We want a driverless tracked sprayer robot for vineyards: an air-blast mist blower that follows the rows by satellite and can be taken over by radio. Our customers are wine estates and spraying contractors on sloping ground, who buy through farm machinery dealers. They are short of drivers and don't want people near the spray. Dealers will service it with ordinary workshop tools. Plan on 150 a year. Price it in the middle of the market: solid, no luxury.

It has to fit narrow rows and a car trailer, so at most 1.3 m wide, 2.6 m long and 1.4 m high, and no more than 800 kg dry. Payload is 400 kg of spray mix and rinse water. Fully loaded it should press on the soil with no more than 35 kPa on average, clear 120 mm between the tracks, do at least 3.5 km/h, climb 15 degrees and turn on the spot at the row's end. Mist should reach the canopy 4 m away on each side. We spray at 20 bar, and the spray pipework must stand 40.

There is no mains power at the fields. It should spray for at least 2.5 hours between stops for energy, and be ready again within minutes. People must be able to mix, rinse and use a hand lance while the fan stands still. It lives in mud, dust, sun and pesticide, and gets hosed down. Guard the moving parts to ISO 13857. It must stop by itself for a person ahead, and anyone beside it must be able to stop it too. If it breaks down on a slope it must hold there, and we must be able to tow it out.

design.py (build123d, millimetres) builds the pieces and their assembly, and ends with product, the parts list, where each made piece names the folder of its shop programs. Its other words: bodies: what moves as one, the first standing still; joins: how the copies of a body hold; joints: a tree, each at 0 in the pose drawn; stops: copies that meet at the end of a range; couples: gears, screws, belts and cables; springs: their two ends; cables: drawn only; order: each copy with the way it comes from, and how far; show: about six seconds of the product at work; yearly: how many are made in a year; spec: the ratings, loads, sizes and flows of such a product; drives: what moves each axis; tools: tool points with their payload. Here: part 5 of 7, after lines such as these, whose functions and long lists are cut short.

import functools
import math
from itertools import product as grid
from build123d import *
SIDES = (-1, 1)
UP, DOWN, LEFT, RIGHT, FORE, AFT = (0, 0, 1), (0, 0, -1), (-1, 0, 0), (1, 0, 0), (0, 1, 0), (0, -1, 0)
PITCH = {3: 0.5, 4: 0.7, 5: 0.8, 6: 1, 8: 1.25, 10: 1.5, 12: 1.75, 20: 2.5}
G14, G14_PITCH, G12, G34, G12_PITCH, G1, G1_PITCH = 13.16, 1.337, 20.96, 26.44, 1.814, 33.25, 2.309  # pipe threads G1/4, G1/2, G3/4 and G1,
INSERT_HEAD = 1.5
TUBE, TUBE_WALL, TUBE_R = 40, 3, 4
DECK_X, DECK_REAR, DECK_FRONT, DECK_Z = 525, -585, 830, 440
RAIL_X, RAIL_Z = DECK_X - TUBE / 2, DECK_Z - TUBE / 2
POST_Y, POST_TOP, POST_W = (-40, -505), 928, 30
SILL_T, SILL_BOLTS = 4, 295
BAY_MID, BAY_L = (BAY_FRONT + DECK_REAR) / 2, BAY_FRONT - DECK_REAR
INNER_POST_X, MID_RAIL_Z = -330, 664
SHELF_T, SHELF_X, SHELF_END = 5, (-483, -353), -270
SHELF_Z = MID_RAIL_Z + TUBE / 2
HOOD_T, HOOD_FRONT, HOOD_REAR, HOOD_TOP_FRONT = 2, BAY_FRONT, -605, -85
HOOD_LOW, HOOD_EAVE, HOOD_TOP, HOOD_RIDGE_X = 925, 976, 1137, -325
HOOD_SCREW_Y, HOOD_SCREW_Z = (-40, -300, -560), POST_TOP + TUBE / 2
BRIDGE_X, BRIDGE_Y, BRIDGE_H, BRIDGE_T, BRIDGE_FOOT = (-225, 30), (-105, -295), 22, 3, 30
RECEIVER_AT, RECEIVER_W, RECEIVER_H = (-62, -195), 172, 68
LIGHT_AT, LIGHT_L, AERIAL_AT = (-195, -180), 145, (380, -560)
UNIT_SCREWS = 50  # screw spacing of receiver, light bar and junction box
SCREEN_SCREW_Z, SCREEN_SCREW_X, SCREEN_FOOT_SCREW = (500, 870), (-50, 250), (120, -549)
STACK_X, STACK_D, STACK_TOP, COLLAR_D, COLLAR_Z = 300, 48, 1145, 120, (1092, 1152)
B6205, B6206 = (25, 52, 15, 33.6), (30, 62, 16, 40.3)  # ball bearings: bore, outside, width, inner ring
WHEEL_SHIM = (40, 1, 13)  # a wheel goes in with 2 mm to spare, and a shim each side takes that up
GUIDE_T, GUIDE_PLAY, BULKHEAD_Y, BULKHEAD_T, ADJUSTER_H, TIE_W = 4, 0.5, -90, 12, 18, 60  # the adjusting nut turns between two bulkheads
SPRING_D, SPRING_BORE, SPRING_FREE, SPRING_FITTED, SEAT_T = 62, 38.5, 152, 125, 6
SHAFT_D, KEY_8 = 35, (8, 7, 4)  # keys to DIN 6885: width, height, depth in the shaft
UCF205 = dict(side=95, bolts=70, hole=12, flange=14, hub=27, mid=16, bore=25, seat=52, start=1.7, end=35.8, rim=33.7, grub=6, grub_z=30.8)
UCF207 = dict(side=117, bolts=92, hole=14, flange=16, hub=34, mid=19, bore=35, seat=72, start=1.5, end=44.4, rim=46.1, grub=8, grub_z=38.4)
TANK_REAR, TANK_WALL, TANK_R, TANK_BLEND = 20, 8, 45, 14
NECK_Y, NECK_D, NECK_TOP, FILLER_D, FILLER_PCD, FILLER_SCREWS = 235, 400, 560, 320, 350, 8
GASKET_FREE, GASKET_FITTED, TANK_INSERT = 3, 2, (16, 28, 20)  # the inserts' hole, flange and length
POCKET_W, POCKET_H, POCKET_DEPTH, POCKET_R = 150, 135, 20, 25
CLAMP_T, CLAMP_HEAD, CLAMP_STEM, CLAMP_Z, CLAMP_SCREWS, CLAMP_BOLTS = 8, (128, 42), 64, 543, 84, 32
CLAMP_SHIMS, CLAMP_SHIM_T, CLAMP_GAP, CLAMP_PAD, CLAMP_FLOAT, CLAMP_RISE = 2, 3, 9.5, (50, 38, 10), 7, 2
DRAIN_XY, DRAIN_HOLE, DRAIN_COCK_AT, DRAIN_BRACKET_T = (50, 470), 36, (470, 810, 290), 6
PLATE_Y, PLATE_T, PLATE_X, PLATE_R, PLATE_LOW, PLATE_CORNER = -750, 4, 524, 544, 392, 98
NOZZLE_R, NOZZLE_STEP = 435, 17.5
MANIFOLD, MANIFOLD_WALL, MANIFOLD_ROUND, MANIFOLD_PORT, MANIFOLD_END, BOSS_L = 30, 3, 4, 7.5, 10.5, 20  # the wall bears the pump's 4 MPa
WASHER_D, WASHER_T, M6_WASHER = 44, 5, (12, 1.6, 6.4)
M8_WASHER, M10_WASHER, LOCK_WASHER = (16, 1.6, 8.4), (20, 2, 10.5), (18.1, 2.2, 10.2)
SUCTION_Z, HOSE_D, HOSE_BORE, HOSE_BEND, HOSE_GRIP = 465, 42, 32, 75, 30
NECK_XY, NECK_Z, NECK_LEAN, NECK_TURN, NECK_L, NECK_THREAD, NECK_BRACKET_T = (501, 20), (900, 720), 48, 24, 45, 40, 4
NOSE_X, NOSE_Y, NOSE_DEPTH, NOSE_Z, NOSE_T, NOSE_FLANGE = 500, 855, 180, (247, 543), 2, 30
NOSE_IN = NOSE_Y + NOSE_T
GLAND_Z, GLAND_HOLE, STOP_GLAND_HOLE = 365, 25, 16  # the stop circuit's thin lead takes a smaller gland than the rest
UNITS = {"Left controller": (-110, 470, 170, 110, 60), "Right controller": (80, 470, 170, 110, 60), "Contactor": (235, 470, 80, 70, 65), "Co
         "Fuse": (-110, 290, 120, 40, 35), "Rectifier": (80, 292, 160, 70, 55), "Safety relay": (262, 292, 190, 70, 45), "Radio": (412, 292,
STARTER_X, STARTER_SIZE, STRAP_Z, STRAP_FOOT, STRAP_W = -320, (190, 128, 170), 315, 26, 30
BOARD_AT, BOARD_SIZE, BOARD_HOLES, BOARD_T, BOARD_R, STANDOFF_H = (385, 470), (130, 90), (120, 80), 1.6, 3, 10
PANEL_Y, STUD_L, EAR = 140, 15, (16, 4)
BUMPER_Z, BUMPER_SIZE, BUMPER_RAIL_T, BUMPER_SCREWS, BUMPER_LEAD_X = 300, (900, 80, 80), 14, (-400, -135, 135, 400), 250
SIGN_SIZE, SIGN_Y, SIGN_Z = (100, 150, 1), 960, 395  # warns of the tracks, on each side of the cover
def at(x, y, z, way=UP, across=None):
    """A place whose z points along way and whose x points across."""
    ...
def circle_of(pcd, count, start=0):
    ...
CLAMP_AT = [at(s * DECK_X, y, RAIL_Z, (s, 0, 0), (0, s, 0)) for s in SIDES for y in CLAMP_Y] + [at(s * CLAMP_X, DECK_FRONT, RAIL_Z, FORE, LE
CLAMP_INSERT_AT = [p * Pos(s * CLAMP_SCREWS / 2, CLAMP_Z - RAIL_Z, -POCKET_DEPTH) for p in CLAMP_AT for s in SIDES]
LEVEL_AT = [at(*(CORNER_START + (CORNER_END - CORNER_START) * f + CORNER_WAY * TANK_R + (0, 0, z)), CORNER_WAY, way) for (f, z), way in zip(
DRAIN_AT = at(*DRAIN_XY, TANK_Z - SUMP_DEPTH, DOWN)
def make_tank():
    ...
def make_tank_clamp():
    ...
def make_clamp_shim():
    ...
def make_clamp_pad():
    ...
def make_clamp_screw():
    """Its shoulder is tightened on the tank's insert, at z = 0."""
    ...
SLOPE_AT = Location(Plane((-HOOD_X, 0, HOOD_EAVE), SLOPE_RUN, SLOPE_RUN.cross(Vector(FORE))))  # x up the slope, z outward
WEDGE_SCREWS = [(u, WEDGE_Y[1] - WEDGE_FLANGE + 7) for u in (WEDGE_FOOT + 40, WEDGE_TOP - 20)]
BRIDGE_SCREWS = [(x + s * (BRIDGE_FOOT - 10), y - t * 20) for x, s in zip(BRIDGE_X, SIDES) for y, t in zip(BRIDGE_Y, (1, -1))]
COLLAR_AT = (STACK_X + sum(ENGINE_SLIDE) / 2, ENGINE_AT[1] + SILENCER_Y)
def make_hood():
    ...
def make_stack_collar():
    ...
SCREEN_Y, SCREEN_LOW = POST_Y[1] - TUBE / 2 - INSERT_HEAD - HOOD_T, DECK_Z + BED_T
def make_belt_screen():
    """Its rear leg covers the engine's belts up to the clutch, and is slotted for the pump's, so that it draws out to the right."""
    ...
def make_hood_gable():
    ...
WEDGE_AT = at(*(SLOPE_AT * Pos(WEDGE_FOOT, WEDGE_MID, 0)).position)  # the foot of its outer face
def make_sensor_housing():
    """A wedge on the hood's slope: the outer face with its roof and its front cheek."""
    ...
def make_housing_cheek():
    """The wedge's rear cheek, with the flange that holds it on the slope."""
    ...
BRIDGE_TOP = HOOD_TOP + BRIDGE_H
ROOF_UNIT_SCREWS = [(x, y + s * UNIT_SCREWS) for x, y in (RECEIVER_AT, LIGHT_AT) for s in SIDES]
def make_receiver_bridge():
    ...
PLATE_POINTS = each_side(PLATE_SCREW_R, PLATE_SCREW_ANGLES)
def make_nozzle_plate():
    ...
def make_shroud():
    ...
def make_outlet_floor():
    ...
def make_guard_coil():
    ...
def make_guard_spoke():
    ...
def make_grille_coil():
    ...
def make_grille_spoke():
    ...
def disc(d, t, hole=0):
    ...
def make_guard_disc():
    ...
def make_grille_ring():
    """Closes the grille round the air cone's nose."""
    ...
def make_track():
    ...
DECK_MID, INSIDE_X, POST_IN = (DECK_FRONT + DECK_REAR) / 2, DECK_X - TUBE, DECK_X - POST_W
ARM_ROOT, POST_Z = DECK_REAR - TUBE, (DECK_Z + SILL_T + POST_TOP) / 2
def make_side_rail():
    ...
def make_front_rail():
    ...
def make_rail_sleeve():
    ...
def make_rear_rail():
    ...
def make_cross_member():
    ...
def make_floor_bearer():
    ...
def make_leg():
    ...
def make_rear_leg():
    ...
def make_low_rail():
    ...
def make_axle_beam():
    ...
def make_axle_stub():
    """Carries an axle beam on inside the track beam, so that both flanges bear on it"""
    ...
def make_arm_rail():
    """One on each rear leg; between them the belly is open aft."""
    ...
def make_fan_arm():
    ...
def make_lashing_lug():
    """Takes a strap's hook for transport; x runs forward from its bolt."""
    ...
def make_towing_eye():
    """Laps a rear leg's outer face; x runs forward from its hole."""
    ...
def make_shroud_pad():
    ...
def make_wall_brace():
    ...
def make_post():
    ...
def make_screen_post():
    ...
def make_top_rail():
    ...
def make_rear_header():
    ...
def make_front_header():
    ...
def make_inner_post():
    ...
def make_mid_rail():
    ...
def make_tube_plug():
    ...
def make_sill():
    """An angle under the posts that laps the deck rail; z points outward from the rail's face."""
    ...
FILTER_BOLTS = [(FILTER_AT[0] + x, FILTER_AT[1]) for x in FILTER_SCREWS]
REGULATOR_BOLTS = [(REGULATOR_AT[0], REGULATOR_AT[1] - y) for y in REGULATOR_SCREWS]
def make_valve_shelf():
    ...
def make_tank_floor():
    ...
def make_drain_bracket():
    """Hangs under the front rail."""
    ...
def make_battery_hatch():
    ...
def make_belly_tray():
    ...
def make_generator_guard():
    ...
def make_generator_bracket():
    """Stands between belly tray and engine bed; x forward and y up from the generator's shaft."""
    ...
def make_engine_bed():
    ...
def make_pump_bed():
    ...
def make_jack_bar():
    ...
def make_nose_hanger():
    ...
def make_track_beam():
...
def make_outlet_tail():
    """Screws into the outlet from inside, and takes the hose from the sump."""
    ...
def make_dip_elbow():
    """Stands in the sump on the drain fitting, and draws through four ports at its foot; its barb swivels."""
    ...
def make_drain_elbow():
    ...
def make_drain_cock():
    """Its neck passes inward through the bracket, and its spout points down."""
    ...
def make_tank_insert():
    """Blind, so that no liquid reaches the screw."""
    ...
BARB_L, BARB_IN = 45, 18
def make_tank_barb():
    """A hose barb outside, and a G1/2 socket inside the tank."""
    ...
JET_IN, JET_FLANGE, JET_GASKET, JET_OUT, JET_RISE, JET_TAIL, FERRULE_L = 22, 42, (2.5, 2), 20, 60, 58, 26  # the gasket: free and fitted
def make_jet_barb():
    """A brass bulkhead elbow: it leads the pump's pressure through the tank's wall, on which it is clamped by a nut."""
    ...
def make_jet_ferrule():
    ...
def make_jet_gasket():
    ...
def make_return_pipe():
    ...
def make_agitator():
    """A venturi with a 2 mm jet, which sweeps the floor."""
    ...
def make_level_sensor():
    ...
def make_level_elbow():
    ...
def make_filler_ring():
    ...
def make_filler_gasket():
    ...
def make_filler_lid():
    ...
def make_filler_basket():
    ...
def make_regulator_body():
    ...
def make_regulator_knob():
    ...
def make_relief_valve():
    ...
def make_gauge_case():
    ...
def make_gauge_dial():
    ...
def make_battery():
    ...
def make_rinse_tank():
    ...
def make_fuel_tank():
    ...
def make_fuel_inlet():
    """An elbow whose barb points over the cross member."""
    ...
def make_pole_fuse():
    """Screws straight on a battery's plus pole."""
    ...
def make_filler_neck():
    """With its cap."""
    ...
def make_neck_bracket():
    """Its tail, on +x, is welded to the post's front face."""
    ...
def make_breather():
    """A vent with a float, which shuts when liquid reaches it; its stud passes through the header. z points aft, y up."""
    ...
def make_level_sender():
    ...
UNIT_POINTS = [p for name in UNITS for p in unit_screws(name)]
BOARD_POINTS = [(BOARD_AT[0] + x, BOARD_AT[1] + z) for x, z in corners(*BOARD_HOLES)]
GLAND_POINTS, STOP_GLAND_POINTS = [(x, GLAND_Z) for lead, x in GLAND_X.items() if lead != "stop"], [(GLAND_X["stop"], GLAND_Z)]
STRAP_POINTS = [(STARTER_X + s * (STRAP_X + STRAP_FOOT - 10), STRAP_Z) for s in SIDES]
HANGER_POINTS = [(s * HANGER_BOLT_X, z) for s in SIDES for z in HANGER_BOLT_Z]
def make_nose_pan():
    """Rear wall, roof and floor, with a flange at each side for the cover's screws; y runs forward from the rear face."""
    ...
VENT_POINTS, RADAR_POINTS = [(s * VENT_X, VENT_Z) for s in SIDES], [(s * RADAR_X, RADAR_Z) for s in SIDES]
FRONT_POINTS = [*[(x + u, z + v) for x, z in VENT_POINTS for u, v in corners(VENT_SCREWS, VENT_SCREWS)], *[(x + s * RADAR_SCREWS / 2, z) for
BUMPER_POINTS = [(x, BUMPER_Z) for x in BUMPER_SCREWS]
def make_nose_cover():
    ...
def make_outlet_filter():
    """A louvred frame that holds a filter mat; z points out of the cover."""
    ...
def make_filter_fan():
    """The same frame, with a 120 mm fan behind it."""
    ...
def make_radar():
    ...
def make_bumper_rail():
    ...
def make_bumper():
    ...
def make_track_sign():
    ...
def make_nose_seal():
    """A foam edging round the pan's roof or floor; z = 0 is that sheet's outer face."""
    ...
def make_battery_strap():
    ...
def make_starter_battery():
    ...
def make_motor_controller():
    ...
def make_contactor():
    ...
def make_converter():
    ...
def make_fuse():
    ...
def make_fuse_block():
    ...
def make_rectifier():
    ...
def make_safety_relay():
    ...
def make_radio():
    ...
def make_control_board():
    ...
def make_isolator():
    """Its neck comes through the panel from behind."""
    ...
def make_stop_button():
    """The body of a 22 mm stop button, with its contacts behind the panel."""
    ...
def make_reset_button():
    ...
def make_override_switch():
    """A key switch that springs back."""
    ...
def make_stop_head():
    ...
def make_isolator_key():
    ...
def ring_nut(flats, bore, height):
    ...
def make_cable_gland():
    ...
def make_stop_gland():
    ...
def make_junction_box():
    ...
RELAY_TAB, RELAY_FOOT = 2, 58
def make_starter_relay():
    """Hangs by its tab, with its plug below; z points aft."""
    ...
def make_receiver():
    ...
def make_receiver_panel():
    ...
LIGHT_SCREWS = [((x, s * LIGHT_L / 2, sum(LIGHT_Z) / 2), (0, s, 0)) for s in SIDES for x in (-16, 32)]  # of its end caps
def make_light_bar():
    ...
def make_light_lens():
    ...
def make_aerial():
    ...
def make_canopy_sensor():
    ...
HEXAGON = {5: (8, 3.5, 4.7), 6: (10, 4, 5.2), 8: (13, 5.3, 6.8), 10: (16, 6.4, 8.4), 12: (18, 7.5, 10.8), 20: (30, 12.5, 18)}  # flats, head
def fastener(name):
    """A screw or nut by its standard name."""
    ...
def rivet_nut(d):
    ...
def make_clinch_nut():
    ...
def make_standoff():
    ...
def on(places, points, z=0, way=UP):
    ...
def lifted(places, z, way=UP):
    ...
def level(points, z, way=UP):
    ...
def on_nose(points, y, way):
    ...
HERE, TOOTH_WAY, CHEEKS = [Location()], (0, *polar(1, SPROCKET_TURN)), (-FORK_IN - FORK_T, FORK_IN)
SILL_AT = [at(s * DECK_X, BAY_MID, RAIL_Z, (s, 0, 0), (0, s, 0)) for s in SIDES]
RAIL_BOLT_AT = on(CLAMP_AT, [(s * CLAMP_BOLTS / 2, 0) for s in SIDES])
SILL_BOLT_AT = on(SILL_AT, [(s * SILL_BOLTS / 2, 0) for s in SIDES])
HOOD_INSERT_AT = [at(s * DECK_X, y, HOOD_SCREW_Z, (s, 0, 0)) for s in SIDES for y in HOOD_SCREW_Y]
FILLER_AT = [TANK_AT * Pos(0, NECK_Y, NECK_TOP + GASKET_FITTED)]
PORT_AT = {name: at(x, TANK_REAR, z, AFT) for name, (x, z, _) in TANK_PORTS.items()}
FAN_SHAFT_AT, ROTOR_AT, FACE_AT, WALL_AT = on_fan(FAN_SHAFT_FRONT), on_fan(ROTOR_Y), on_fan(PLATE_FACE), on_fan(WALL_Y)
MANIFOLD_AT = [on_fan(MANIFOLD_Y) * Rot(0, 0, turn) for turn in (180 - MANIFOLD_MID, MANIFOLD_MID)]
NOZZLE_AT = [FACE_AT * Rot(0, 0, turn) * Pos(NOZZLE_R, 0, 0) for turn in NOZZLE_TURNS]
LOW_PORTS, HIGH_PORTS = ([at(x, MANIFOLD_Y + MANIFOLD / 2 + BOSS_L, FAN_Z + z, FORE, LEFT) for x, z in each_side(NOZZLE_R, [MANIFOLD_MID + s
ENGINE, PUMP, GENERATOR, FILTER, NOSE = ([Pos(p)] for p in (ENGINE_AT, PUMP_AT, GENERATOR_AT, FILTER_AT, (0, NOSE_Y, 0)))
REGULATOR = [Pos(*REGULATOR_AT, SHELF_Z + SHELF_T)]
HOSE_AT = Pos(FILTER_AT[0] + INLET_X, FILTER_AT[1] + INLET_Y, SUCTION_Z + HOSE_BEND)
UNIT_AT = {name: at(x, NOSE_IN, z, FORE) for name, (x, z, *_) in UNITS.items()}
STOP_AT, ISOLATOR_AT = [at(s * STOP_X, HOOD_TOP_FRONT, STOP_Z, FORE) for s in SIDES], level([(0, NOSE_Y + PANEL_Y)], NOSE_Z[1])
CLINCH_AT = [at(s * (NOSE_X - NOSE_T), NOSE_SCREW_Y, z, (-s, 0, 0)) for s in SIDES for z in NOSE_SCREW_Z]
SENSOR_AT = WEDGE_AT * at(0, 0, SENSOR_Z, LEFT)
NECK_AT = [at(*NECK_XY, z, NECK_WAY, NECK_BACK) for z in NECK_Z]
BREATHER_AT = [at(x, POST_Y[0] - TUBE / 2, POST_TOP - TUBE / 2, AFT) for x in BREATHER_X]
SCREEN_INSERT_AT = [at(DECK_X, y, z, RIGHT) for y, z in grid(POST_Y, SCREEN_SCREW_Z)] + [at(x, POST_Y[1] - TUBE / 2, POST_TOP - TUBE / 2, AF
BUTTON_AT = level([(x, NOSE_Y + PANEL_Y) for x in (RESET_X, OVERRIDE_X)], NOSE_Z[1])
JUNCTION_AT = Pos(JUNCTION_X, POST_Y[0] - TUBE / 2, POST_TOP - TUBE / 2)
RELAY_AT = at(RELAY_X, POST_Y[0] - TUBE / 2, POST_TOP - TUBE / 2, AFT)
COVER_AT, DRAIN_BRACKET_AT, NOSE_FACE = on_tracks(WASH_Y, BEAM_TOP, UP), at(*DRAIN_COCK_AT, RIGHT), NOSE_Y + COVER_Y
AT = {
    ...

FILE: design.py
    "Clamp pad": on(CLAMP_AT, [(0, CLAMP_Z - RAIL_Z)], CLAMP_GAP - POCKET_DEPTH - CLAMP_PAD[2]),
    "Clamp screw": lifted(CLAMP_INSERT_AT, INSERT_HEAD),
    "Clamp bolt": lifted(RAIL_BOLT_AT, CLAMP_SHIMS * CLAMP_SHIM_T + CLAMP_T),
    "Clamp nut": lifted(RAIL_BOLT_AT, -TUBE, DOWN),
    "Filler gasket": lifted(FILLER_AT, -GASKET_FITTED),
    "Filler ring": FILLER_AT,
    "Filler basket": FILLER_AT,
    "Filler lid": FILLER_AT,
    "Filler screw": on(FILLER_AT, circle_of(FILLER_PCD, FILLER_SCREWS), 4),
    "Tank outlet": [PORT_AT["outlet"]],
    "Outlet tail": lifted([PORT_AT["outlet"]], -OUTLET_IN, DOWN),
    "Dip elbow": lifted([DRAIN_AT], -TANK_WALL, DOWN),
    "Drain elbow": [DRAIN_AT],
    "Drain cock": lifted([DRAIN_BRACKET_AT], DRAIN_BRACKET_T),
    "Drain nut": lifted([DRAIN_BRACKET_AT], 0, DOWN),
    "Tank barb": [PORT_AT["return"]],
    "Return pipe": lifted([PORT_AT["return"]], -BARB_IN, DOWN),
    "Jet barb": [PORT_AT["jet"]],
    "Jet ferrule": [PORT_AT["jet"]],
    "Jet gasket": lifted([PORT_AT["jet"]], JET_GASKET[1] - JET_GASKET[0]),
    "Jet nut": lifted([PORT_AT["jet"]], -TANK_WALL, DOWN),
    "Agitator": lifted([PORT_AT["jet"]], -JET_IN, DOWN),
    "Level sensor": [PORT_AT["level"]],
    "Level elbow": LEVEL_AT,
    "Suction valve": [Pos(SUCTION_AT)],
    "Suction hose": [HOSE_AT],
    "Hose clip": [HOSE_AT * at(0, 0, HOSE_GRIP / 3, UP, FORE), HOSE_AT * at(HOSE_BEND + HOSE_GRIP / 3, 0, -HOSE_BEND, RIGHT, UP)],
    "Filter body": FILTER,
    "Filter cap": FILTER,
    "Filter bolt": level(FILTER_BOLTS, SHELF_Z + SHELF_T),
    "Regulator body": REGULATOR,
    "Regulator knob": REGULATOR,
    "Relief valve": REGULATOR,
    "Gauge case": REGULATOR,
    "Gauge dial": REGULATOR,
    "Regulator bolt": level(REGULATOR_BOLTS, SHELF_Z, DOWN),
    "Manifold": MANIFOLD_AT,
    "Manifold cap": [p * Rot(0, 0, s * MANIFOLD_HALF) * at(NOZZLE_R, 0, 0, (0, s, 0)) for p in MANIFOLD_AT for s in SIDES],
    "Nozzle boss": lifted(NOZZLE_AT, -PLATE_T - BOSS_L),
    "Port boss": lifted([p for pair in zip(LOW_PORTS, HIGH_PORTS) for p in pair], -BOSS_L),
    "Screw boss": on([FACE_AT], PLATE_POINTS, -PLATE_T - BOSS_L),
    "Nozzle collar": NOZZLE_AT,
    "Nozzle nut": lifted(NOZZLE_AT, SEAL_T),
    "Nozzle body": lifted(NOZZLE_AT, SEAL_T),
    "Nozzle cap": lifted(NOZZLE_AT, SEAL_T),
    "Left valve": LOW_PORTS[:1],
    "Right valve": LOW_PORTS[1:],
    "Port plug": HIGH_PORTS + lifted(LOW_PORTS[1:], VALVE_L),
    "Lance cock": lifted(LOW_PORTS[:1], VALVE_L),
    "Cock handle": lifted(LOW_PORTS[:1], VALVE_L),
    "Cock bolt": lifted(LOW_PORTS[:1], VALVE_L + BANJO_L),
    # Cage and hood
    "Sill": SILL_AT,
    "Sill bolt": lifted(SILL_BOLT_AT, SILL_T),
    "Sill nut": lifted(SILL_BOLT_AT, -TUBE, DOWN),
    "Post": [at(POST_W / 2 - DECK_X, y, POST_Z) for y in POST_Y],
    "Screen post": [at(DECK_X - POST_W / 2, y, POST_Z) for y in POST_Y],
    "Top rail": [at(s * RAIL_X, BAY_MID, HOOD_SCREW_Z, FORE, (s, 0, 0)) for s in SIDES],
    "Front header": [at(0, POST_Y[0], POST_TOP - TUBE / 2, RIGHT)],
    "Rear header": [at(0, POST_Y[1], POST_TOP - TUBE / 2, RIGHT, AFT)],
    "Inner post": [at(INNER_POST_X, POST_Y[0], (SHELF_Z + POST_TOP - TUBE) / 2)],
    "Mid rail": [at((INNER_POST_X + TUBE / 2 - POST_IN) / 2, POST_Y[0], MID_RAIL_Z, RIGHT)],
    "Valve shelf": [Pos(0, 0, SHELF_Z)],
    "Neck bracket": lifted(NECK_AT, -NECK_BRACKET_T),
    "Water neck": NECK_AT[:1],
    "Filler neck": NECK_AT[1:],
    "Neck nut": lifted(NECK_AT, -NECK_BRACKET_T, DOWN),
    "Breather": BREATHER_AT,
    "Breather nut": lifted(BREATHER_AT, -TUBE, DOWN),
    "Junction box": [JUNCTION_AT],
    "Junction screw": [JUNCTION_AT * at(s * UNIT_SCREWS, TUBE_WALL, 0, FORE) for s in SIDES],
    "Starter relay": [RELAY_AT],
    "Relay screw": lifted([RELAY_AT], RELAY_TAB),
    "Relay nut": lifted([RELAY_AT], -TUBE, DOWN),
    "Hood insert": HOOD_INSERT_AT,
    "Hood screw": lifted(HOOD_INSERT_AT, INSERT_HEAD + HOOD_T),
    "Hood": HERE,
    "Hood gable": [at(0, HOOD_TOP_FRONT, 0, AFT)],
    "Stack collar": level([COLLAR_AT], COLLAR_Z[0]),
    "Belt screen": HERE,
    "Screen insert": SCREEN_INSERT_AT,
    "Screen screw": lifted(SCREEN_INSERT_AT, INSERT_HEAD + HOOD_T),
    "Foot screw": level([SCREEN_FOOT_SCREW], SCREEN_LOW + HOOD_T),
    "Sensor housing": [WEDGE_AT],
    "Housing cheek": [SLOPE_AT],
    "Housing screw": on([SLOPE_AT], WEDGE_SCREWS, HOOD_T),
    "Housing nut": on([SLOPE_AT], WEDGE_SCREWS, -HOOD_T, DOWN),
    "Canopy sensor": [SENSOR_AT],
    "Sensor nut": lifted([SENSOR_AT], -HOOD_T, DOWN),
    "Receiver bridge": [Pos(0, 0, HOOD_TOP)],
    "Bridge screw": level(BRIDGE_SCREWS, HOOD_TOP + BRIDGE_T),
    "Bridge nut": level(BRIDGE_SCREWS, HOOD_TOP - HOOD_T, DOWN),
    "Receiver": level([RECEIVER_AT], BRIDGE_TOP),
    "Receiver panel": level([RECEIVER_AT], BRIDGE_TOP),
    "Light bar": level([LIGHT_AT], BRIDGE_TOP),
    "Light lens": level([LIGHT_AT], BRIDGE_TOP),
    "Light screw": [Pos(*LIGHT_AT, BRIDGE_TOP) * at(*start, way) for start, way in LIGHT_SCREWS],
    "Roof screw": level(ROOF_UNIT_SCREWS, BRIDGE_TOP - BRIDGE_T, DOWN),
    "Aerial": level([AERIAL_AT], HOOD_TOP),
    "Aerial nut": level([AERIAL_AT], HOOD_TOP - HOOD_T, DOWN),
    # Nose box
    "Nose pan": NOSE,
    "Nose cover": NOSE,
    "Track sign": [at(s * (NOSE_X + NOSE_T), SIGN_Y, SIGN_Z, (s, 0, 0), (0, s, 0)) for s in SIDES],
    "Outlet filter": on_nose(VENT_POINTS[:1], NOSE_FACE, FORE),
    "Filter fan": on_nose(VENT_POINTS[1:], NOSE_FACE, FORE),
    "Radar": on_nose(RADAR_POINTS, NOSE_FACE, FORE),
    "Bumper rail": on_nose([(0, BUMPER_Z)], NOSE_FACE, FORE),
    "Bumper": on_nose([(0, BUMPER_Z)], NOSE_FACE, FORE),
    "Front screw": on_nose(FRONT_POINTS + BUMPER_POINTS, NOSE_FACE - NOSE_T, AFT),
    "Nose seal": [Pos(0, NOSE_Y, z) * Rot(0, turn, 0) for z, turn in zip(NOSE_Z, (180, 0))],
    "Clinch nut": CLINCH_AT,
    "Cover screw": lifted(CLINCH_AT, -2 * NOSE_T, DOWN),
    "Hanger bolt": on_nose(HANGER_POINTS, NOSE_IN, FORE),
    "Motor controller": [UNIT_AT["Left controller"], UNIT_AT["Right controller"]],
    **{name: [UNIT_AT[name]] for name in UNITS if "controller" not in name},
    "Unit stud": on_nose(UNIT_POINTS, NOSE_Y, FORE),
    "Unit nut": on_nose(UNIT_POINTS, NOSE_IN + EAR[1], FORE),
    "Standoff": on_nose(BOARD_POINTS, NOSE_Y, FORE),
    "Control board": [at(BOARD_AT[0], NOSE_Y + STANDOFF_H, BOARD_AT[1], FORE, LEFT)],
    "Board screw": on_nose(BOARD_POINTS, NOSE_Y + STANDOFF_H + BOARD_T, FORE),
    "Starter battery": [Pos(STARTER_X, NOSE_IN, NOSE_Z[0] + NOSE_T)],
    "Battery strap": [Pos(STARTER_X, NOSE_IN, STRAP_Z)],
    "Strap stud": on_nose(STRAP_POINTS, NOSE_Y, FORE),
    "Strap nut": on_nose(STRAP_POINTS, NOSE_IN + NOSE_T, FORE),
    "Cable gland": on_nose(GLAND_POINTS, NOSE_Y, AFT),
    "Gland nut": on_nose(GLAND_POINTS, NOSE_IN, FORE),
    "Stop gland": on_nose(STOP_GLAND_POINTS, NOSE_Y, AFT),
    "Stop gland nut": on_nose(STOP_GLAND_POINTS, NOSE_IN, FORE),
    "Stop button": STOP_AT,
    "Stop head": STOP_AT,
    "Isolator": ISOLATOR_AT,
    "Isolator key": ISOLATOR_AT,
    "Reset button": BUTTON_AT[:1],
    "Override switch": BUTTON_AT[1:],
    "Panel nut": lifted(STOP_AT, -HOOD_T, DOWN) + ISOLATOR_AT + lifted(BUTTON_AT, -NOSE_T, DOWN),
}

FASTENERS = {  # the nozzle plate's screws are bought with a dry locking patch
    "Hanger nut": "ISO4032 M10", "Hanger bolt": "ISO4017 M10x20", "Roller bolt": "ISO4017 M12x25", "Carrier bolt": "ISO4017 M12x30", "Idler bolt": "ISO4762 M12x30",
    "Tension bolt": "ISO4017 M20x300", "Preload nut": "ISO7040 M20", "Coil bolt": "ISO4017 M8x16", "Gearmotor screw": "ISO4762 M12x30",
    "Sprocket bolt": "ISO4762 M10x100", "Stub bearing grub": "ISO4026 M6x6", "Stub bearing bolt": "ISO4017 M10x25", "Fan bearing grub": "ISO4026 M8x8",
    "Fan bearing bolt": "ISO4017 M12x40", "Fan bearing nut": "ISO7040 M12", "Blade screw": "ISO7380 M6x20", "Blade nut": "ISO7040 M6", "End bolt": "ISO4017 M10x25", "Cone screw": "ISO4017 M6x12",
    "Floor screw": "ISO4017 M6x12", "Stay bolt": "ISO4017 M8x25", "Pad bolt": "ISO4762 M8x20", "Guard screw": "ISO4017 M6x20", "Engine bolt": "ISO4017 M10x70", "Engine nut": "ISO7040 M10",
    "Pump bolt": "ISO4017 M10x60", "Pump nut": "ISO7040 M10", "Jack bolt": "ISO4017 M10x90", "Jack nut": "ISO4032 M10", "Generator bolt": "ISO4017 M8x20", "Store bolt": "ISO4017 M8x16",
    "Clamp bolt": "ISO4017 M10x80", "Clamp nut": "ISO7040 M10", "Filler screw": "TAPPING 3.9x16", "Filter bolt": "ISO4017 M8x20",
    "Regulator bolt": "ISO4017 M8x16", "Sill bolt": "ISO4017 M10x60", "Sill nut": "ISO7040 M10", "Junction screw": "ISO4762 M5x12", "Hood screw": "ISO7380 M6x16",
    "Housing screw": "ISO7380 M5x12", "Housing nut": "ISO7040 M5", "Bridge screw": "ISO7380 M6x16", "Bridge nut": "ISO7040 M6", "Roof screw": "ISO7380 M5x12",
    "Cover screw": "ISO7380 M6x12", "Unit nut": "ISO7040 M5", "Board screw": "ISO4762 M3x6", "Strap nut": "ISO7040 M6",
    "Beam screw": "ISO4017 M6x12", "Lashing bolt": "ISO4017 M8x55", "Lashing nut": "ISO7040 M8", "Plate screw": "ISO7380 M6x16", "Relay screw": "ISO4762 M5x50", "Relay nut": "ISO7040 M5",
    "Light screw": "ISO7380 M5x12", "Front screw": "ISO7380 M5x12", "Guard bolt": "ISO4017 M6x12", "Breather nut": "ISO7040 M5", "Screen screw": "ISO7380 M6x16", "Foot screw": "ISO7380 M6x8",
}


def copies(name, piece=None):
    """The piece at each of its places; without one, the standard fastener of that name."""
    piece = piece or fastener(name)
    return [place * piece for place in AT[name]]


if __name__ == "__main__":
    assembly = Compound(children=[
        *copies("Side rail", make_side_rail()),  # Side rail
        *copies("Front rail", make_front_rail()),  # Front rail
        *copies("Rear rail", make_rear_rail()),  # Rear rail
        *copies("Rail sleeve", make_rail_sleeve()),  # Rail sleeve
        *copies("Cross member", make_cross_member()),  # Cross member
        *copies("Floor bearer", make_floor_bearer()),  # Floor bearer
        *copies("Leg", make_leg()),  # Leg
        *copies("Rear leg", make_rear_leg()),  # Rear leg
        *copies("Low rail", make_low_rail()),  # Low rail
        *copies("Towing eye", make_towing_eye()),  # Towing eye
        *copies("Axle beam", make_axle_beam()),  # Axle beam
        *copies("Axle stub", make_axle_stub()),  # Axle stub
        *copies("Arm rail", make_arm_rail()),  # Arm rail
        *copies("Fan arm", make_fan_arm()),  # Fan arm
        *copies("Shroud pad", make_shroud_pad()),  # Shroud pad
        *copies("Wall brace", make_wall_brace()),  # Wall brace
        *copies("Fan wall", make_fan_wall()),  # Fan wall
        *copies("Pedestal", make_pedestal()),  # Pedestal
        *copies("Coil post", make_coil_post()),  # Coil post
        *copies("Drain bracket", make_drain_bracket()),  # Drain bracket
        *copies("Tank floor", make_tank_floor()),  # Tank floor
        *copies("Battery hatch", make_battery_hatch()),  # Battery hatch
        *copies("Generator bracket", make_generator_bracket()),  # Generator bracket
        *copies("Belly tray", make_belly_tray()),  # Belly tray
        *copies("Engine bed", make_engine_bed()),  # Engine bed
        *copies("Pump bed", make_pump_bed()),  # Pump bed
        *copies("Jack bar", make_jack_bar()),  # Jack bar
        *copies("Nose hanger", make_nose_hanger()),  # Nose hanger
        *copies("Hanger nut"),  # Hanger nut
        *copies("Track beam", make_track_beam()),  # Track beam
        *copies("Motor arm", make_motor_arm()),  # Motor arm
        *copies("Bearing arm", make_bearing_arm()),  # Bearing arm
        *copies("Fork guide", make_fork_guide()),  # Fork guide
        *copies("Bulkhead", make_bulkhead()),  # Bulkhead
        *copies("Carrier foot", make_carrier_foot()),  # Carrier foot
        *copies("Carrier bracket", make_carrier_bracket()),  # Carrier bracket
        *copies("Tube plug", make_tube_plug()),  # Tube plug
        *copies("Beam cover", make_beam_cover()),  # Beam cover
        *copies("Beam screw"),  # Beam screw
        *copies("Lashing lug", make_lashing_lug()),  # Lashing lug
        *copies("Lashing bolt"),  # Lashing bolt
        *copies("Lashing nut"),  # Lashing nut
        *copies("Roller", make_roller()),  # Roller
        *copies("Roller axle", make_roller_axle()),  # Roller axle
        *copies("Roller inner ring", inner_ring(B6205)),  # Roller inner ring
        *copies("Roller outer ring", outer_ring(B6205)),  # Roller outer ring
        *copies("Roller seal", mud_seal(B6205)),  # Roller seal
        *copies("Roller cap", make_roller_cap()),  # Roller cap
        *copies("Roller shim", disc(*WHEEL_SHIM)),  # Roller shim
        *copies("Roller bolt"),  # Roller bolt
        *copies("Carrier wheel", make_carrier_wheel()),  # Carrier wheel
        *copies("Carrier axle", make_carrier_axle()),  # Carrier axle
        *copies("Carrier inner ring", inner_ring(B6205)),  # Carrier inner ring
        *copies("Carrier outer ring", outer_ring(B6205)),  # Carrier outer ring
        *copies("Carrier seal", mud_seal(B6205)),  # Carrier seal
        *copies("Carrier cap", make_carrier_cap()),  # Carrier cap
        *copies("Carrier shim", disc(*WHEEL_SHIM)),  # Carrier shim
        *copies("Carrier bolt"),  # Carrier bolt
        *copies("Idler", make_idler()),  # Idler
        *copies("Idler axle", make_idler_axle()),  # Idler axle
        *copies("Idler inner ring", inner_ring(B6206)),  # Idler inner ring
        *copies("Idler outer ring", outer_ring(B6206)),  # Idler outer ring
        *copies("Idler seal", mud_seal(B6206)),  # Idler seal
        *copies("Idler cap", make_idler_cap()),  # Idler cap
        *copies("Idler shim", disc(*WHEEL_SHIM)),  # Idler shim
        *copies("Idler bolt"),  # Idler bolt
        *copies("Fork cheek", make_fork_cheek()),  # Fork cheek
        *copies("Fork yoke", make_fork_yoke()),  # Fork yoke
        *copies("Bolt keeper", make_bolt_keeper()),  # Bolt keeper
        *copies("Tension bolt"),  # Tension bolt
        *copies("Recoil stop", make_recoil_stop()),  # Recoil stop
        *copies("Recoil spring", make_recoil_spring()),  # Recoil spring
        *copies("Spring seat", make_spring_seat()),  # Spring seat
        *copies("Preload nut"),  # Preload nut
        *copies("Adjusting nut", ring_nut(HEXAGON[20][0], 20, ADJUSTER_H)),  # Adjusting nut
        *copies("Track", make_track()),  # Track
        *copies("Reducer case", make_reducer_case()),  # Reducer case
        *copies("Reducer output", make_reducer_output()),  # Reducer output
        *copies("Reducer stage", make_reducer_stage()),  # Reducer stage
        *copies("Output bearing", make_output_bearing()),  # Output bearing
        *copies("Output seal", make_output_seal()),  # Output seal
        *copies("Motor housing", make_motor_housing()),  # Motor housing
        *copies("Motor stator", make_motor_stator()),  # Motor stator
        *copies("Motor rotor", make_motor_rotor()),  # Motor rotor
        *copies("Motor bearing", make_motor_bearing()),  # Motor bearing
        *copies("Brake body", make_brake_body()),  # Brake body
        *copies("Brake lever", make_brake_lever()),  # Brake lever
        *copies("Brake disc", make_brake_disc()),  # Brake disc
        *copies("Encoder ring", make_encoder_ring()),  # Encoder ring
        *copies("Encoder reader", make_encoder_reader()),  # Encoder reader
        *copies("Motor cover", make_motor_cover()),  # Motor cover
        *copies("Gearmotor screw"),  # Gearmotor screw
        *copies("Drive shaft", make_drive_shaft()),  # Drive shaft
        *copies("Sprocket hub", make_sprocket_hub()),  # Sprocket hub
        *copies("Sprocket", make_sprocket()),  # Sprocket
        *copies("Sprocket bolt"),  # Sprocket bolt
        *copies("Stub bearing housing", flange_housing(UCF205)),  # Stub bearing housing
        *copies("Stub bearing ring", flange_ring(UCF205)),  # Stub bearing ring
        *copies("Stub bearing grub"),  # Stub bearing grub
        *copies("Stub bearing bolt"),  # Stub bearing bolt
        *copies("Fan bearing housing", flange_housing(UCF207)),  # Fan bearing housing
        *copies("Fan bearing ring", flange_ring(UCF207)),  # Fan bearing ring
        *copies("Fan bearing grub"),  # Fan bearing grub
        *copies("Fan bearing bolt"),  # Fan bearing bolt
        *copies("Fan bearing nut"),  # Fan bearing nut
        *copies("Grease point", make_grease_point()),  # Grease point
        *copies("Fan shaft", make_fan_shaft()),  # Fan shaft
        *copies("Pulley key", parallel_key(KEY_8)),  # Pulley key
        *copies("Rotor key", parallel_key(KEY_8)),  # Rotor key
        *copies("Fan boss", make_fan_boss()),  # Fan boss
        *copies("Drum disc", make_drum_disc()),  # Drum disc
        *copies("Fan drum", make_fan_drum()),  # Fan drum
        *copies("Blade lug", make_blade_lug()),  # Blade lug
        *copies("Fan blade", make_fan_blade()),  # Fan blade
        *copies("Blade clamp", make_blade_clamp()),  # Blade clamp
        *copies("Blade screw"),  # Blade screw
        *copies("Blade nut"),  # Blade nut
        *copies("End washer", make_end_washer()),  # End washer
        *copies("End lock", disc(*LOCK_WASHER)),  # End lock
        *copies("End bolt"),  # End bolt
        *copies("Nozzle plate", make_nozzle_plate()),  # Nozzle plate
        *copies("Plate screw"),  # Plate screw
        *copies("Air cone", make_air_cone()),  # Air cone
        *copies("Cone screw"),  # Cone screw
        *copies("Outlet floor", make_outlet_floor()),  # Outlet floor
        *copies("Floor screw"),  # Floor screw
        *copies("Shroud", make_shroud()),  # Shroud
        *copies("Shroud insert", rivet_nut(8)),  # Shroud insert
        *copies("Shroud stay", make_shroud_stay()),  # Shroud stay
        *copies("Stay bolt"),  # Stay bolt
        *copies("Pad bolt"),  # Pad bolt

        *copies("Guard insert", rivet_nut(6)),  # Guard insert
        *copies("Guard spoke", make_guard_spoke()),  # Guard spoke
        *copies("Guard coil", make_guard_coil()),  # Guard coil
        *copies("Guard disc", make_guard_disc()),  # Guard disc
        *copies("Grille spoke", make_grille_spoke()),  # Grille spoke
        *copies("Grille coil", make_grille_coil()),  # Grille coil
        *copies("Grille ring", make_grille_ring()),  # Grille ring
        *copies("Guard washer", disc(*M6_WASHER)),  # Guard washer
        *copies("Guard screw"),  # Guard screw
        *copies("Engine spacer", make_engine_spacer()),  # Engine spacer
        *copies("Engine block", make_engine_block()),  # Engine block
        *copies("Engine cowl", make_engine_cowl()),  # Engine cowl
        *copies("Air cleaner", make_air_cleaner()),  # Air cleaner
        *copies("Silencer", make_silencer()),  # Silencer
        *copies("Starter motor", make_starter_motor()),  # Starter motor
        *copies("Throttle actuator", make_throttle_actuator()),  # Throttle actuator
        *copies("Stop solenoid", make_stop_solenoid()),  # Stop solenoid
        *copies("Crankshaft", make_crankshaft()),  # Crankshaft
        *copies("Engine bolt"),  # Engine bolt
        *copies("Engine washer", disc(*M10_WASHER)),  # Engine washer
        *copies("Engine nut"),  # Engine nut
        *copies("Crank pulley", make_crank_pulley()),  # Crank pulley
        *copies("Engine pulley", make_engine_pulley()),  # Engine pulley
        *copies("Clutch rotor", make_clutch_rotor()),  # Clutch rotor
        *copies("Clutch coil", make_clutch_coil()),  # Clutch coil
        *copies("Coil bolt"),  # Coil bolt
        *copies("Fan pulley", make_fan_pulley()),  # Fan pulley
        *copies("Pump drive pulley", make_pump_drive_pulley()),  # Pump drive pulley
        *copies("Pump pulley", make_pump_pulley()),  # Pump pulley
        *copies("Generator pulley", make_generator_pulley()),  # Generator pulley
        *copies("Fan belt", make_fan_belt()),  # Fan belt
        *copies("Pump belt", make_pump_belt()),  # Pump belt
        *copies("Generator belt", make_generator_belt()),  # Generator belt
        *copies("Pump body", make_pump_body()),  # Pump body
        *copies("Pump head", make_pump_head()),  # Pump head
        *copies("Pump crank", make_pump_crank()),  # Pump crank
        *copies("Pump bolt"),  # Pump bolt
        *copies("Pump washer", disc(*M10_WASHER)),  # Pump washer
        *copies("Pump nut"),  # Pump nut
        *copies("Jack bolt"),  # Jack bolt
        *copies("Jack nut"),  # Jack nut
        *copies("Generator stator", make_generator_stator()),  # Generator stator
        *copies("Generator rotor", make_generator_rotor()),  # Generator rotor
        *copies("Generator washer", disc(*M8_WASHER)),  # Generator washer
        *copies("Generator bolt"),  # Generator bolt
        *copies("Generator guard", make_generator_guard()),  # Generator guard
        *copies("Guard nut", make_clinch_nut()),  # Guard nut
        *copies("Guard bolt"),  # Guard bolt
        *copies("Battery", make_battery()),  # Battery
        *copies("Rinse tank", make_rinse_tank()),  # Rinse tank
        *copies("Fuel tank", make_fuel_tank()),  # Fuel tank
        *copies("Fuel inlet", make_fuel_inlet()),  # Fuel inlet
        *copies("Level sender", make_level_sender()),  # Level sender
        *copies("Pole fuse", make_pole_fuse()),  # Pole fuse
        *copies("Store bolt"),  # Store bolt
        *copies("Tank", make_tank()),  # Tank
        *copies("Tank insert", make_tank_insert()),  # Tank insert
        *copies("Tank clamp", make_tank_clamp()),  # Tank clamp
        *copies("Clamp shim", make_clamp_shim()),  # Clamp shim
        *copies("Clamp pad", make_clamp_pad()),  # Clamp pad
        *copies("Clamp screw", make_clamp_screw()),  # Clamp screw
        *copies("Clamp bolt"),  # Clamp bolt
        *copies("Clamp nut"),  # Clamp nut
        *copies("Filler gasket", make_filler_gasket()),  # Filler gasket
        *copies("Filler ring", make_filler_ring()),  # Filler ring
        *copies("Filler basket", make_filler_basket()),  # Filler basket
        *copies("Filler lid", make_filler_lid()),  # Filler lid
        *copies("Filler screw"),  # Filler screw
        *copies("Tank outlet", make_tank_outlet()),  # Tank outlet
        *copies("Outlet tail", make_outlet_tail()),  # Outlet tail
        *copies("Dip elbow", make_dip_elbow()),  # Dip elbow
        *copies("Drain elbow", make_drain_elbow()),  # Drain elbow
        *copies("Drain cock", make_drain_cock()),  # Drain cock
        *copies("Drain nut", ring_nut(32, G34, 6)),  # Drain nut
        *copies("Tank barb", make_tank_barb()),  # Tank barb
        *copies("Return pipe", make_return_pipe()),  # Return pipe
        *copies("Jet barb", make_jet_barb()),  # Jet barb
        *copies("Jet ferrule", make_jet_ferrule()),  # Jet ferrule
        *copies("Jet gasket", make_jet_gasket()),  # Jet gasket
        *copies("Jet nut", ring_nut(36, G34, 8)),  # Jet nut
        *copies("Agitator", make_agitator()),  # Agitator
        *copies("Level sensor", make_level_sensor()),  # Level sensor
        *copies("Level elbow", make_level_elbow()),  # Level elbow
        *copies("Suction valve", make_suction_valve()),  # Suction valve
        *copies("Suction hose", make_suction_hose()),  # Suction hose
        *copies("Hose clip", make_hose_clip()),  # Hose clip
        *copies("Filter body", make_filter_body()),  # Filter body
        *copies("Filter cap", make_filter_cap()),  # Filter cap
        *copies("Filter bolt"),  # Filter bolt
        *copies("Regulator body", make_regulator_body()),  # Regulator body
        *copies("Regulator knob", make_regulator_knob()),  # Regulator knob
        *copies("Relief valve", make_relief_valve()),  # Relief valve
        *copies("Gauge case", make_gauge_case()),  # Gauge case
        *copies("Gauge dial", make_gauge_dial()),  # Gauge dial
        *copies("Regulator bolt"),  # Regulator bolt
        *copies("Manifold", make_manifold()),  # Manifold
        *copies("Manifold cap", make_manifold_cap()),  # Manifold cap
        *copies("Nozzle boss", make_nozzle_boss()),  # Nozzle boss
        *copies("Port boss", make_port_boss()),  # Port boss
        *copies("Screw boss", make_screw_boss()),  # Screw boss
        *copies("Nozzle collar", make_nozzle_collar()),  # Nozzle collar
        *copies("Nozzle nut", ring_nut(*NOZZLE_NUT)),  # Nozzle nut
        *copies("Nozzle body", make_nozzle_body()),  # Nozzle body
        *copies("Nozzle cap", make_nozzle_cap()),  # Nozzle cap
        *copies("Left valve", make_left_valve()),  # Left valve
        *copies("Right valve", make_right_valve()),  # Right valve
        *copies("Port plug", make_port_plug()),  # Port plug
        *copies("Lance cock", make_lance_cock()),  # Lance cock
        *copies("Cock handle", make_cock_handle()),  # Cock handle
        *copies("Cock bolt", make_cock_bolt()),  # Cock bolt
        *copies("Sill", make_sill()),  # Sill
        *copies("Sill bolt"),  # Sill bolt
        *copies("Sill nut"),  # Sill nut
        *copies("Post", make_post()),  # Post
        *copies("Screen post", make_screen_post()),  # Screen post
        *copies("Top rail", make_top_rail()),  # Top rail
        *copies("Front header", make_front_header()),  # Front header
        *copies("Rear header", make_rear_header()),  # Rear header
        *copies("Inner post", make_inner_post()),  # Inner post
        *copies("Mid rail", make_mid_rail()),  # Mid rail
        *copies("Valve shelf", make_valve_shelf()),  # Valve shelf
        *copies("Neck bracket", make_neck_bracket()),  # Neck bracket
        *copies("Water neck", make_filler_neck()),  # Water neck
        *copies("Filler neck", make_filler_neck()),  # Filler neck
        *copies("Neck nut", ring_nut(46, NECK_THREAD, 5)),  # Neck nut
        *copies("Breather", make_breather()),  # Breather
        *copies("Breather nut"),  # Breather nut
        *copies("Junction box", make_junction_box()),  # Junction box
        *copies("Junction screw"),  # Junction screw
        *copies("Starter relay", make_starter_relay()),  # Starter relay
        *copies("Relay screw"),  # Relay screw
        *copies("Relay nut"),  # Relay nut
        *copies("Hood insert", rivet_nut(6)),  # Hood insert
        *copies("Hood screw"),  # Hood screw
        *copies("Hood", make_hood()),  # Hood
        *copies("Hood gable", make_hood_gable()),  # Hood gable
        *copies("Stack collar", make_stack_collar()),  # Stack collar
        *copies("Belt screen", make_belt_screen()),  # Belt screen
        *copies("Screen insert", rivet_nut(6)),  # Screen insert
        *copies("Screen screw"),  # Screen screw
        *copies("Foot screw"),  # Foot screw
        *copies("Sensor housing", make_sensor_housing()),  # Sensor housing
        *copies("Housing cheek", make_housing_cheek()),  # Housing cheek
        *copies("Housing screw"),  # Housing screw
        *copies("Housing nut"),  # Housing nut
        *copies("Canopy sensor", make_canopy_sensor()),  # Canopy sensor
        *copies("Sensor nut", ring_nut(24, 18, 4)),  # Sensor nut
        *copies("Receiver bridge", make_receiver_bridge()),  # Receiver bridge
        *copies("Bridge screw"),  # Bridge screw
        *copies("Bridge nut"),  # Bridge nut
        *copies("Receiver", make_receiver()),  # Receiver
        *copies("Receiver panel", make_receiver_panel()),  # Receiver panel
        *copies("Light bar", make_light_bar()),  # Light bar
        *copies("Light lens", make_light_lens()),  # Light lens
        *copies("Light screw"),  # Light screw
        *copies("Roof screw"),  # Roof screw
        *copies("Aerial", make_aerial()),  # Aerial
        *copies("Aerial nut", ring_nut(17, 12, 4)),  # Aerial nut
        *copies("Nose pan", make_nose_pan()),  # Nose pan
        *copies("Nose cover", make_nose_cover()),  # Nose cover
        *copies("Track sign", make_track_sign()),  # Track sign
        *copies("Outlet filter", make_outlet_filter()),  # Outlet filter
        *copies("Filter fan", make_filter_fan()),  # Filter fan
        *copies("Radar", make_radar()),  # Radar
        *copies("Bumper rail", make_bumper_rail()),  # Bumper rail
        *copies("Bumper", make_bumper()),  # Bumper
        *copies("Front screw"),  # Front screw
        *copies("Nose seal", make_nose_seal()),  # Nose seal
        *copies("Clinch nut", make_clinch_nut()),  # Clinch nut
        *copies("Cover screw"),  # Cover screw
        *copies("Hanger bolt"),  # Hanger bolt
        *copies("Motor controller", make_motor_controller()),  # Motor controller
        *copies("Contactor", make_contactor()),  # Contactor
        *copies("Converter", make_converter()),  # Converter
        *copies("Fuse block", make_fuse_block()),  # Fuse block
        *copies("Fuse", make_fuse()),  # Fuse
        *copies("Rectifier", make_rectifier()),  # Rectifier
        *copies("Safety relay", make_safety_relay()),  # Safety relay
        *copies("Radio", make_radio()),  # Radio
        *copies("Unit stud", disc(5, STUD_L)),  # Unit stud
        *copies("Unit nut"),  # Unit nut
        *copies("Standoff", make_standoff()),  # Standoff
        *copies("Control board", make_control_board()),  # Control board
        *copies("Board screw"),  # Board screw
        *copies("Starter battery", make_starter_battery()),  # Starter battery
        *copies("Battery strap", make_battery_strap()),  # Battery strap
        *copies("Strap stud", disc(6, STUD_L)),  # Strap stud
        *copies("Strap nut"),  # Strap nut
        *copies("Cable gland", make_cable_gland()),  # Cable gland
        *copies("Gland nut", ring_nut(32, GLAND_HOLE, 5)),  # Gland nut
        *copies("Stop gland", make_stop_gland()),  # Stop gland
        *copies("Stop gland nut", ring_nut(22, STOP_GLAND_HOLE, 5)),  # Stop gland nut
        *copies("Stop button", make_stop_button()),  # Stop button
        *copies("Stop head", make_stop_head()),  # Stop head
        *copies("Isolator", make_isolator()),  # Isolator
        *copies("Isolator key", make_isolator_key()),  # Isolator key
        *copies("Reset button", make_reset_button()),  # Reset button
        *copies("Override switch", make_override_switch()),  # Override switch
        *copies("Panel nut", ring_nut(28, 22, 6)),  # Panel nut
    ])


# ---------------------------------------------------------------- product

def each(*names):
    return [f"{name}-{k + 1}" for name in names for k in range(len(AT[name]))]


def share(k, count, *names):
    """The k-th of count equal shares of these pieces' copies, from 0."""
    return [copy for name in names for n in [len(AT[name]) // count] for copy in each(name)[k * n:(k + 1) * n]]


def place_of(copy):
    name, _, number = copy.rpartition("-")
    return AT[name][int(number) - 1]


def listed(what):
    return each(what) if isinstance(what, str) and what in AT else [what] if isinstance(what, str) else what


def nearest(kind, these, those):
    """Joins each of these to the nearest of those."""
    return [[a, min(listed(those), key=lambda b: (place_of(a).position - place_of(b).position).length), kind] for a in listed(these)]


def every(kind, these, those):
    return [[a, b, kind] for a, b in grid(listed(these), listed(those))]


def put(what, way=None, travel=None):
    return [{"put": listed(what), **({"from": way, "travel": travel} if way else {})}]


def fit(what, travel, sense=1):
    """Each copy goes in along its own z; those that point the same way share a step."""
    ways = {}
    for copy in listed(what):
        ways.setdefault(tuple(round(sense * v, 4) for v in place_of(copy).z_axis.direction), []).append(copy)
    return [step for way, alike in ways.items() for step in put(alike, way, travel)]


def sideways(name, travel, sense=1):
    return [step for k, s in enumerate(SIDES) for step in put(share(k, 2, name), (sense * s, 0, 0), travel)]


def led(what, *moves):
    return [{"put": listed(what), "path": list(moves)}]


def group(name, *steps):
    return [{"group": name, "steps": [step for some in steps for step in some]}]


def tapped(d, starts, way, depth, pitch=None, male=False):
    return [{"male": male, "d": d, "pitch": pitch or PITCH[d], "from": list(p), "to": list(Vector(p) + Vector(way) * depth)} for p in starts]


def stud(d, length, pitch=None, way=DOWN):
    return tapped(d, [(0, 0, 0)], way, length, pitch, male=True)


def unit(name, **parts):
    """The parts of one bought unit: material, finish and grams of each."""
    return {part.replace("_", " "): {"bought": name, "material": material, "finish": finish, "grams": grams} for part, (material, finish, grams) in parts.items()}


S235, C45, INOX, ALU, SOFT_ALU, IRON = "mild steel S235", "steel C45", "stainless steel 304", "aluminium 6061-T6", "aluminium 1050-H14", "cast iron"
FRAME, BLUE, BLACK, ZINC, WHITE, RED = "#23282d paint", "#3f86c0 paint", "black plastic", "zinc steel", "#eef0f2 plastic", "#d23a3a plastic"
CHASSIS = ["Side rail", "Front rail", "Rear rail", "Rail sleeve", "Cross member", "Floor bearer", "Generator bracket", "Leg", "Rear leg", "Low rail", "Axle beam", "Arm rail", "Fan arm", "Shroud pad", "Wall brace", "Fan wall", "Pedestal",
           "Tank floor", "Belly tray", "Engine bed", "Pump bed", "Jack bar", "Nose hanger", "Track beam", "Motor arm", "Bearing arm", "Fork guide", "Bulkhead", "Carrier foot", "Carrier bracket",
           "Axle stub", "Coil post", "Drain bracket", "Towing eye"]
CAGE = ["Sill", "Post", "Screen post", "Top rail", "Front header", "Rear header", "Inner post", "Mid rail", "Valve shelf", "Neck bracket"]
MADE = [
    (S235, FRAME, CHASSIS + CAGE + ["Fork cheek", "Fork yoke", "Bolt keeper", "Battery hatch", "Tank clamp", "Sensor housing", "Housing cheek", "Receiver bridge", "Nose pan", "Nose cover", "Outlet floor",
                                    "Fan boss", "Drum disc", "Fan drum", "Blade lug", "Recoil stop", "Beam cover", "Generator guard"]),
    (S235, BLUE, ["Hood", "Hood gable", "Stack collar", "Belt screen"]),
    (S235, ZINC, ["Clamp shim", "Spring seat", "End washer", "Battery strap", "Engine spacer", "Blade clamp", "Lashing lug"]),
    (S235, "#5a4038 paint", ["Guard spoke", "Guard coil", "Guard disc", "Grille spoke", "Grille coil", "Grille ring"]),
    (C45, FRAME, ["Roller", "Idler", "Carrier wheel", "Sprocket", "Sprocket hub"]),
    (C45, "steel", ["Roller axle", "Carrier axle", "Idler axle", "Drive shaft", "Fan shaft"]),
    (INOX, "stainless steel", ["Manifold", "Manifold cap", "Nozzle boss", "Port boss", "Screw boss", "Shroud stay", "Roller cap", "Carrier cap", "Idler cap"]),
    (SOFT_ALU, FRAME, ["Air cone"]),
    ("HDPE", WHITE, ["Tank"]),
    ("HDPE", "#3f95d4 plastic", ["Shroud"]),
    ("ASA", WHITE, ["Nozzle plate"]),
    ("PA6-GF30", "#4a3a30 plastic", ["Fan blade"]),
    ("FR4", "green plastic", ["Control board"]),
]
GEARMOTOR = unit("planetary reducer 25:1 with flange output, brushless motor 48 V 2.5 kW, spring brake 16 Nm with latching hand release, and encoder",
                 Reducer_case=(IRON, FRAME, 6000), Reducer_output=(C45, "steel", 2400), Brake_lever=(C45, "#d23a3a paint", 130),
                 Reducer_stage=(C45, "steel", 950), Output_bearing=(C45, "steel", 370), Output_seal=("rubber NBR", "black rubber", 35), Motor_housing=(ALU, FRAME, 2000),
                 Motor_stator=("copper", "copper", 2700), Motor_rotor=(C45, "steel", 2700), Motor_bearing=(C45, "steel", 110), Brake_body=(C45, ZINC, 2600), Brake_disc=(C45, "steel", 350),
                 Encoder_ring=(ALU, "aluminium", 50), Encoder_reader=("PA6", BLACK, 20), Motor_cover=(ALU, FRAME, 400))
DIESEL = unit("air-cooled V-twin diesel engine 15 kW 3600 rpm, with lift pump, 12 V starter, spring-return throttle actuator and energise-to-run fuel solenoid 12 V 0.8 A",
              Engine_block=(ALU, "#3c4148 paint", 36000), Engine_cowl=(S235, FRAME, 3500), Stop_solenoid=(S235, ZINC, 300),
              Air_cleaner=("PP", BLACK, 1500), Silencer=(S235, "blackened steel", 4500), Starter_motor=(S235, FRAME, 3500), Throttle_actuator=(ALU, BLACK, 400), Crankshaft=(C45, "steel", 19000))
PLUNGER_PUMP = unit("three-plunger pump 40 L/min 4 MPa 800 rpm", Pump_body=(ALU, "#3c4148 paint", 7000), Pump_head=("stainless steel 316", "#3c4148 paint", 5000), Pump_crank=(C45, "steel", 2000))
ALTERNATOR = unit("permanent-magnet generator 56 V 4 kW 3000 rpm", Generator_stator=(ALU, "aluminium", 11000), Generator_rotor=(C45, "steel", 5400))
CLUTCH = unit("electromagnetic clutch 12 V 4 A 110 Nm, bore 30, with pulleys 2 XPA 160 and 2 XPA 80 on their own ball bearings", Clutch_rotor=(C45, "blackened steel", 1500), Clutch_coil=(S235, ZINC, 1600),
              Fan_pulley=(IRON, "blackened steel", 2900), Pump_drive_pulley=(IRON, "blackened steel", 1400))
BUMPER = unit("contact bumper 900 x 80 x 80 to ISO 13856-3, two break contacts", Bumper_rail=(ALU, "aluminium", 1100), Bumper=("foam", "black rubber", 600))
FILLER = unit("tank filler 320 with strainer basket and vented screw lid", Filler_ring=("PP", BLACK, 330), Filler_basket=("PP", BLACK, 500), Filler_lid=("PP", BLACK, 400))
STRAINER = unit("suction filter 32 mm, 50 mesh, with shut-off cap", Filter_body=("PP-GF30", BLACK, 900), Filter_cap=("PP", "#f0a828 plastic", 80))
CONTROL = unit("pressure regulator 4 MPa with relief valve, dump lever, gauge and pressure sensor", Regulator_body=("PA6-GF30", BLACK, 1300), Regulator_knob=("PP", RED, 120),
               Relief_valve=(INOX, "chrome", 300), Gauge_case=(INOX, BLACK, 200), Gauge_dial=(ALU, WHITE, 10))
BOUGHT = {
    **GEARMOTOR, **DIESEL, **PLUNGER_PUMP, **ALTERNATOR, **CLUTCH, **FILLER, **STRAINER, **CONTROL, **BUMPER,
    **{name: {"bought": size, "finish": ZINC} for name, size in FASTENERS.items()},
    **unit("sealed ball bearing 6205-2RS C3, 25 x 52 x 15", **{f"{wheel}_{ring}_ring": (C45, "steel", grams) for wheel in ("Roller", "Carrier") for ring, grams in (("inner", 42), ("outer", 86))}),
    **unit("double-lip shaft seal DIN 3760 AS 32 x 52 x 7, greased", Roller_seal=("rubber NBR", "black rubber", 16), Carrier_seal=("rubber NBR", "black rubber", 16)),
    **unit("double-lip shaft seal DIN 3760 AS 40 x 62 x 7, greased", Idler_seal=("rubber NBR", "black rubber", 21)),
    **{f"{name} washer": {"bought": f"ISO7089 M{d}", "finish": ZINC} for name, d in (("Guard", 6), ("Generator", 8), ("Engine", 10), ("Pump", 10))},
    "Unit stud": {"bought": f"STUD M5x{STUD_L}"}, "Strap stud": {"bought": f"STUD M6x{STUD_L}"}, "Clinch nut": {"bought": "CLINCH M6"}, "Guard nut": {"bought": "CLINCH M6"}, "Standoff": {"bought": "STANDOFF M3x10"},
    **unit("sealed ball bearing 6206-2RS C3, 30 x 62 x 16", Idler_inner_ring=(C45, "steel", 65), Idler_outer_ring=(C45, "steel", 135)),
    **unit("flange bearing unit UCF205", Stub_bearing_housing=(IRON, FRAME, 680), Stub_bearing_ring=(C45, "steel", 110)),
    **unit("flange bearing unit UCF207", Fan_bearing_housing=(IRON, FRAME, 1250), Fan_bearing_ring=(C45, "steel", 240)),
    **unit("rubber track 200 x 60 x 46 with steel inserts", Track=("rubber NR", "black rubber", 26000)),
    **unit("shoulder screw ISO 7379 10 x 20, M8", Clamp_screw=(INOX, "stainless steel", 27)),
    **unit("self-adhesive rubber pad 50 x 38 x 10, 40 Shore", Clamp_pad=("rubber EPDM", "black rubber", 22)),
    **unit("shim washer 13 x 40 x 1", **{f"{wheel}_shim": (INOX, "stainless steel", 9) for wheel in ("Roller", "Carrier", "Idler")}),
    **unit(f"die spring 63 x {SPRING_FREE} to ISO 10243, red, 269 N/mm, free length {SPRING_FREE}", Recoil_spring=("spring steel", "#b8322a paint", 1250)),
    **unit("two-way lock nut M20, all metal, locking in its middle", Adjusting_nut=(C45, ZINC, 64)),
    **unit("bulkhead grease nipple M6 for a 4 mm line", Grease_point=(C45, ZINC, 10)),
    **unit("parallel key DIN 6885 A 8 x 7 x 50", Rotor_key=(C45, "steel", 21), Pulley_key=(C45, "steel", 21)),
    **unit("closed rivet nut M8", Shroud_insert=(INOX, "stainless steel", 9)),
    **unit("spin-weld blind insert with M8 brass core", Tank_insert=("HDPE", BLACK, 12)),
    **unit("suction foot G3/4 with swivel barb 25", Dip_elbow=("PP", BLACK, 60)),
    **unit("hose tail G3/4 x 25", Outlet_tail=("PP", BLACK, 15)),
    **unit("spin-weld drain elbow G3/4 with barb 19", Drain_elbow=("HDPE", BLACK, 45)),
    **unit("bulkhead drain cock G3/4 with barb 19", Drain_cock=("PP-GF30", BLACK, 110)),
    **unit("lock nut G3/4", Drain_nut=("PP", BLACK, 3)),
    **unit("filler gasket 324 x 370 x 3", Filler_gasket=("foam", "black rubber", 14)),
    **unit("diesel filler neck M40 with green cap, for 30 mm hose", Filler_neck=("PA6", "#2f8a4a plastic", 90)),
    **unit("water filler neck M40 with blue cap, for 30 mm hose", Water_neck=("PA6", "#2f6fd0 plastic", 90)),
    **unit("tank breather with float valve, for 13 mm hose, M5 stud", Breather=("PA6", BLACK, 35)),
    **unit("float level sender G1, 170 long, 12 V", Level_sender=(INOX, "stainless steel", 190)),
    **unit("lock nut M40 x 1.5", Neck_nut=("PA6", BLACK, 6)),
    **unit("closed rivet nut M6", Guard_insert=(INOX, "stainless steel", 6), Hood_insert=(INOX, "stainless steel", 6), Screen_insert=(INOX, "stainless steel", 6)),
    **unit("plug for square tube 40 x 40 x 3", Tube_plug=("HDPE", BLACK, 8)),
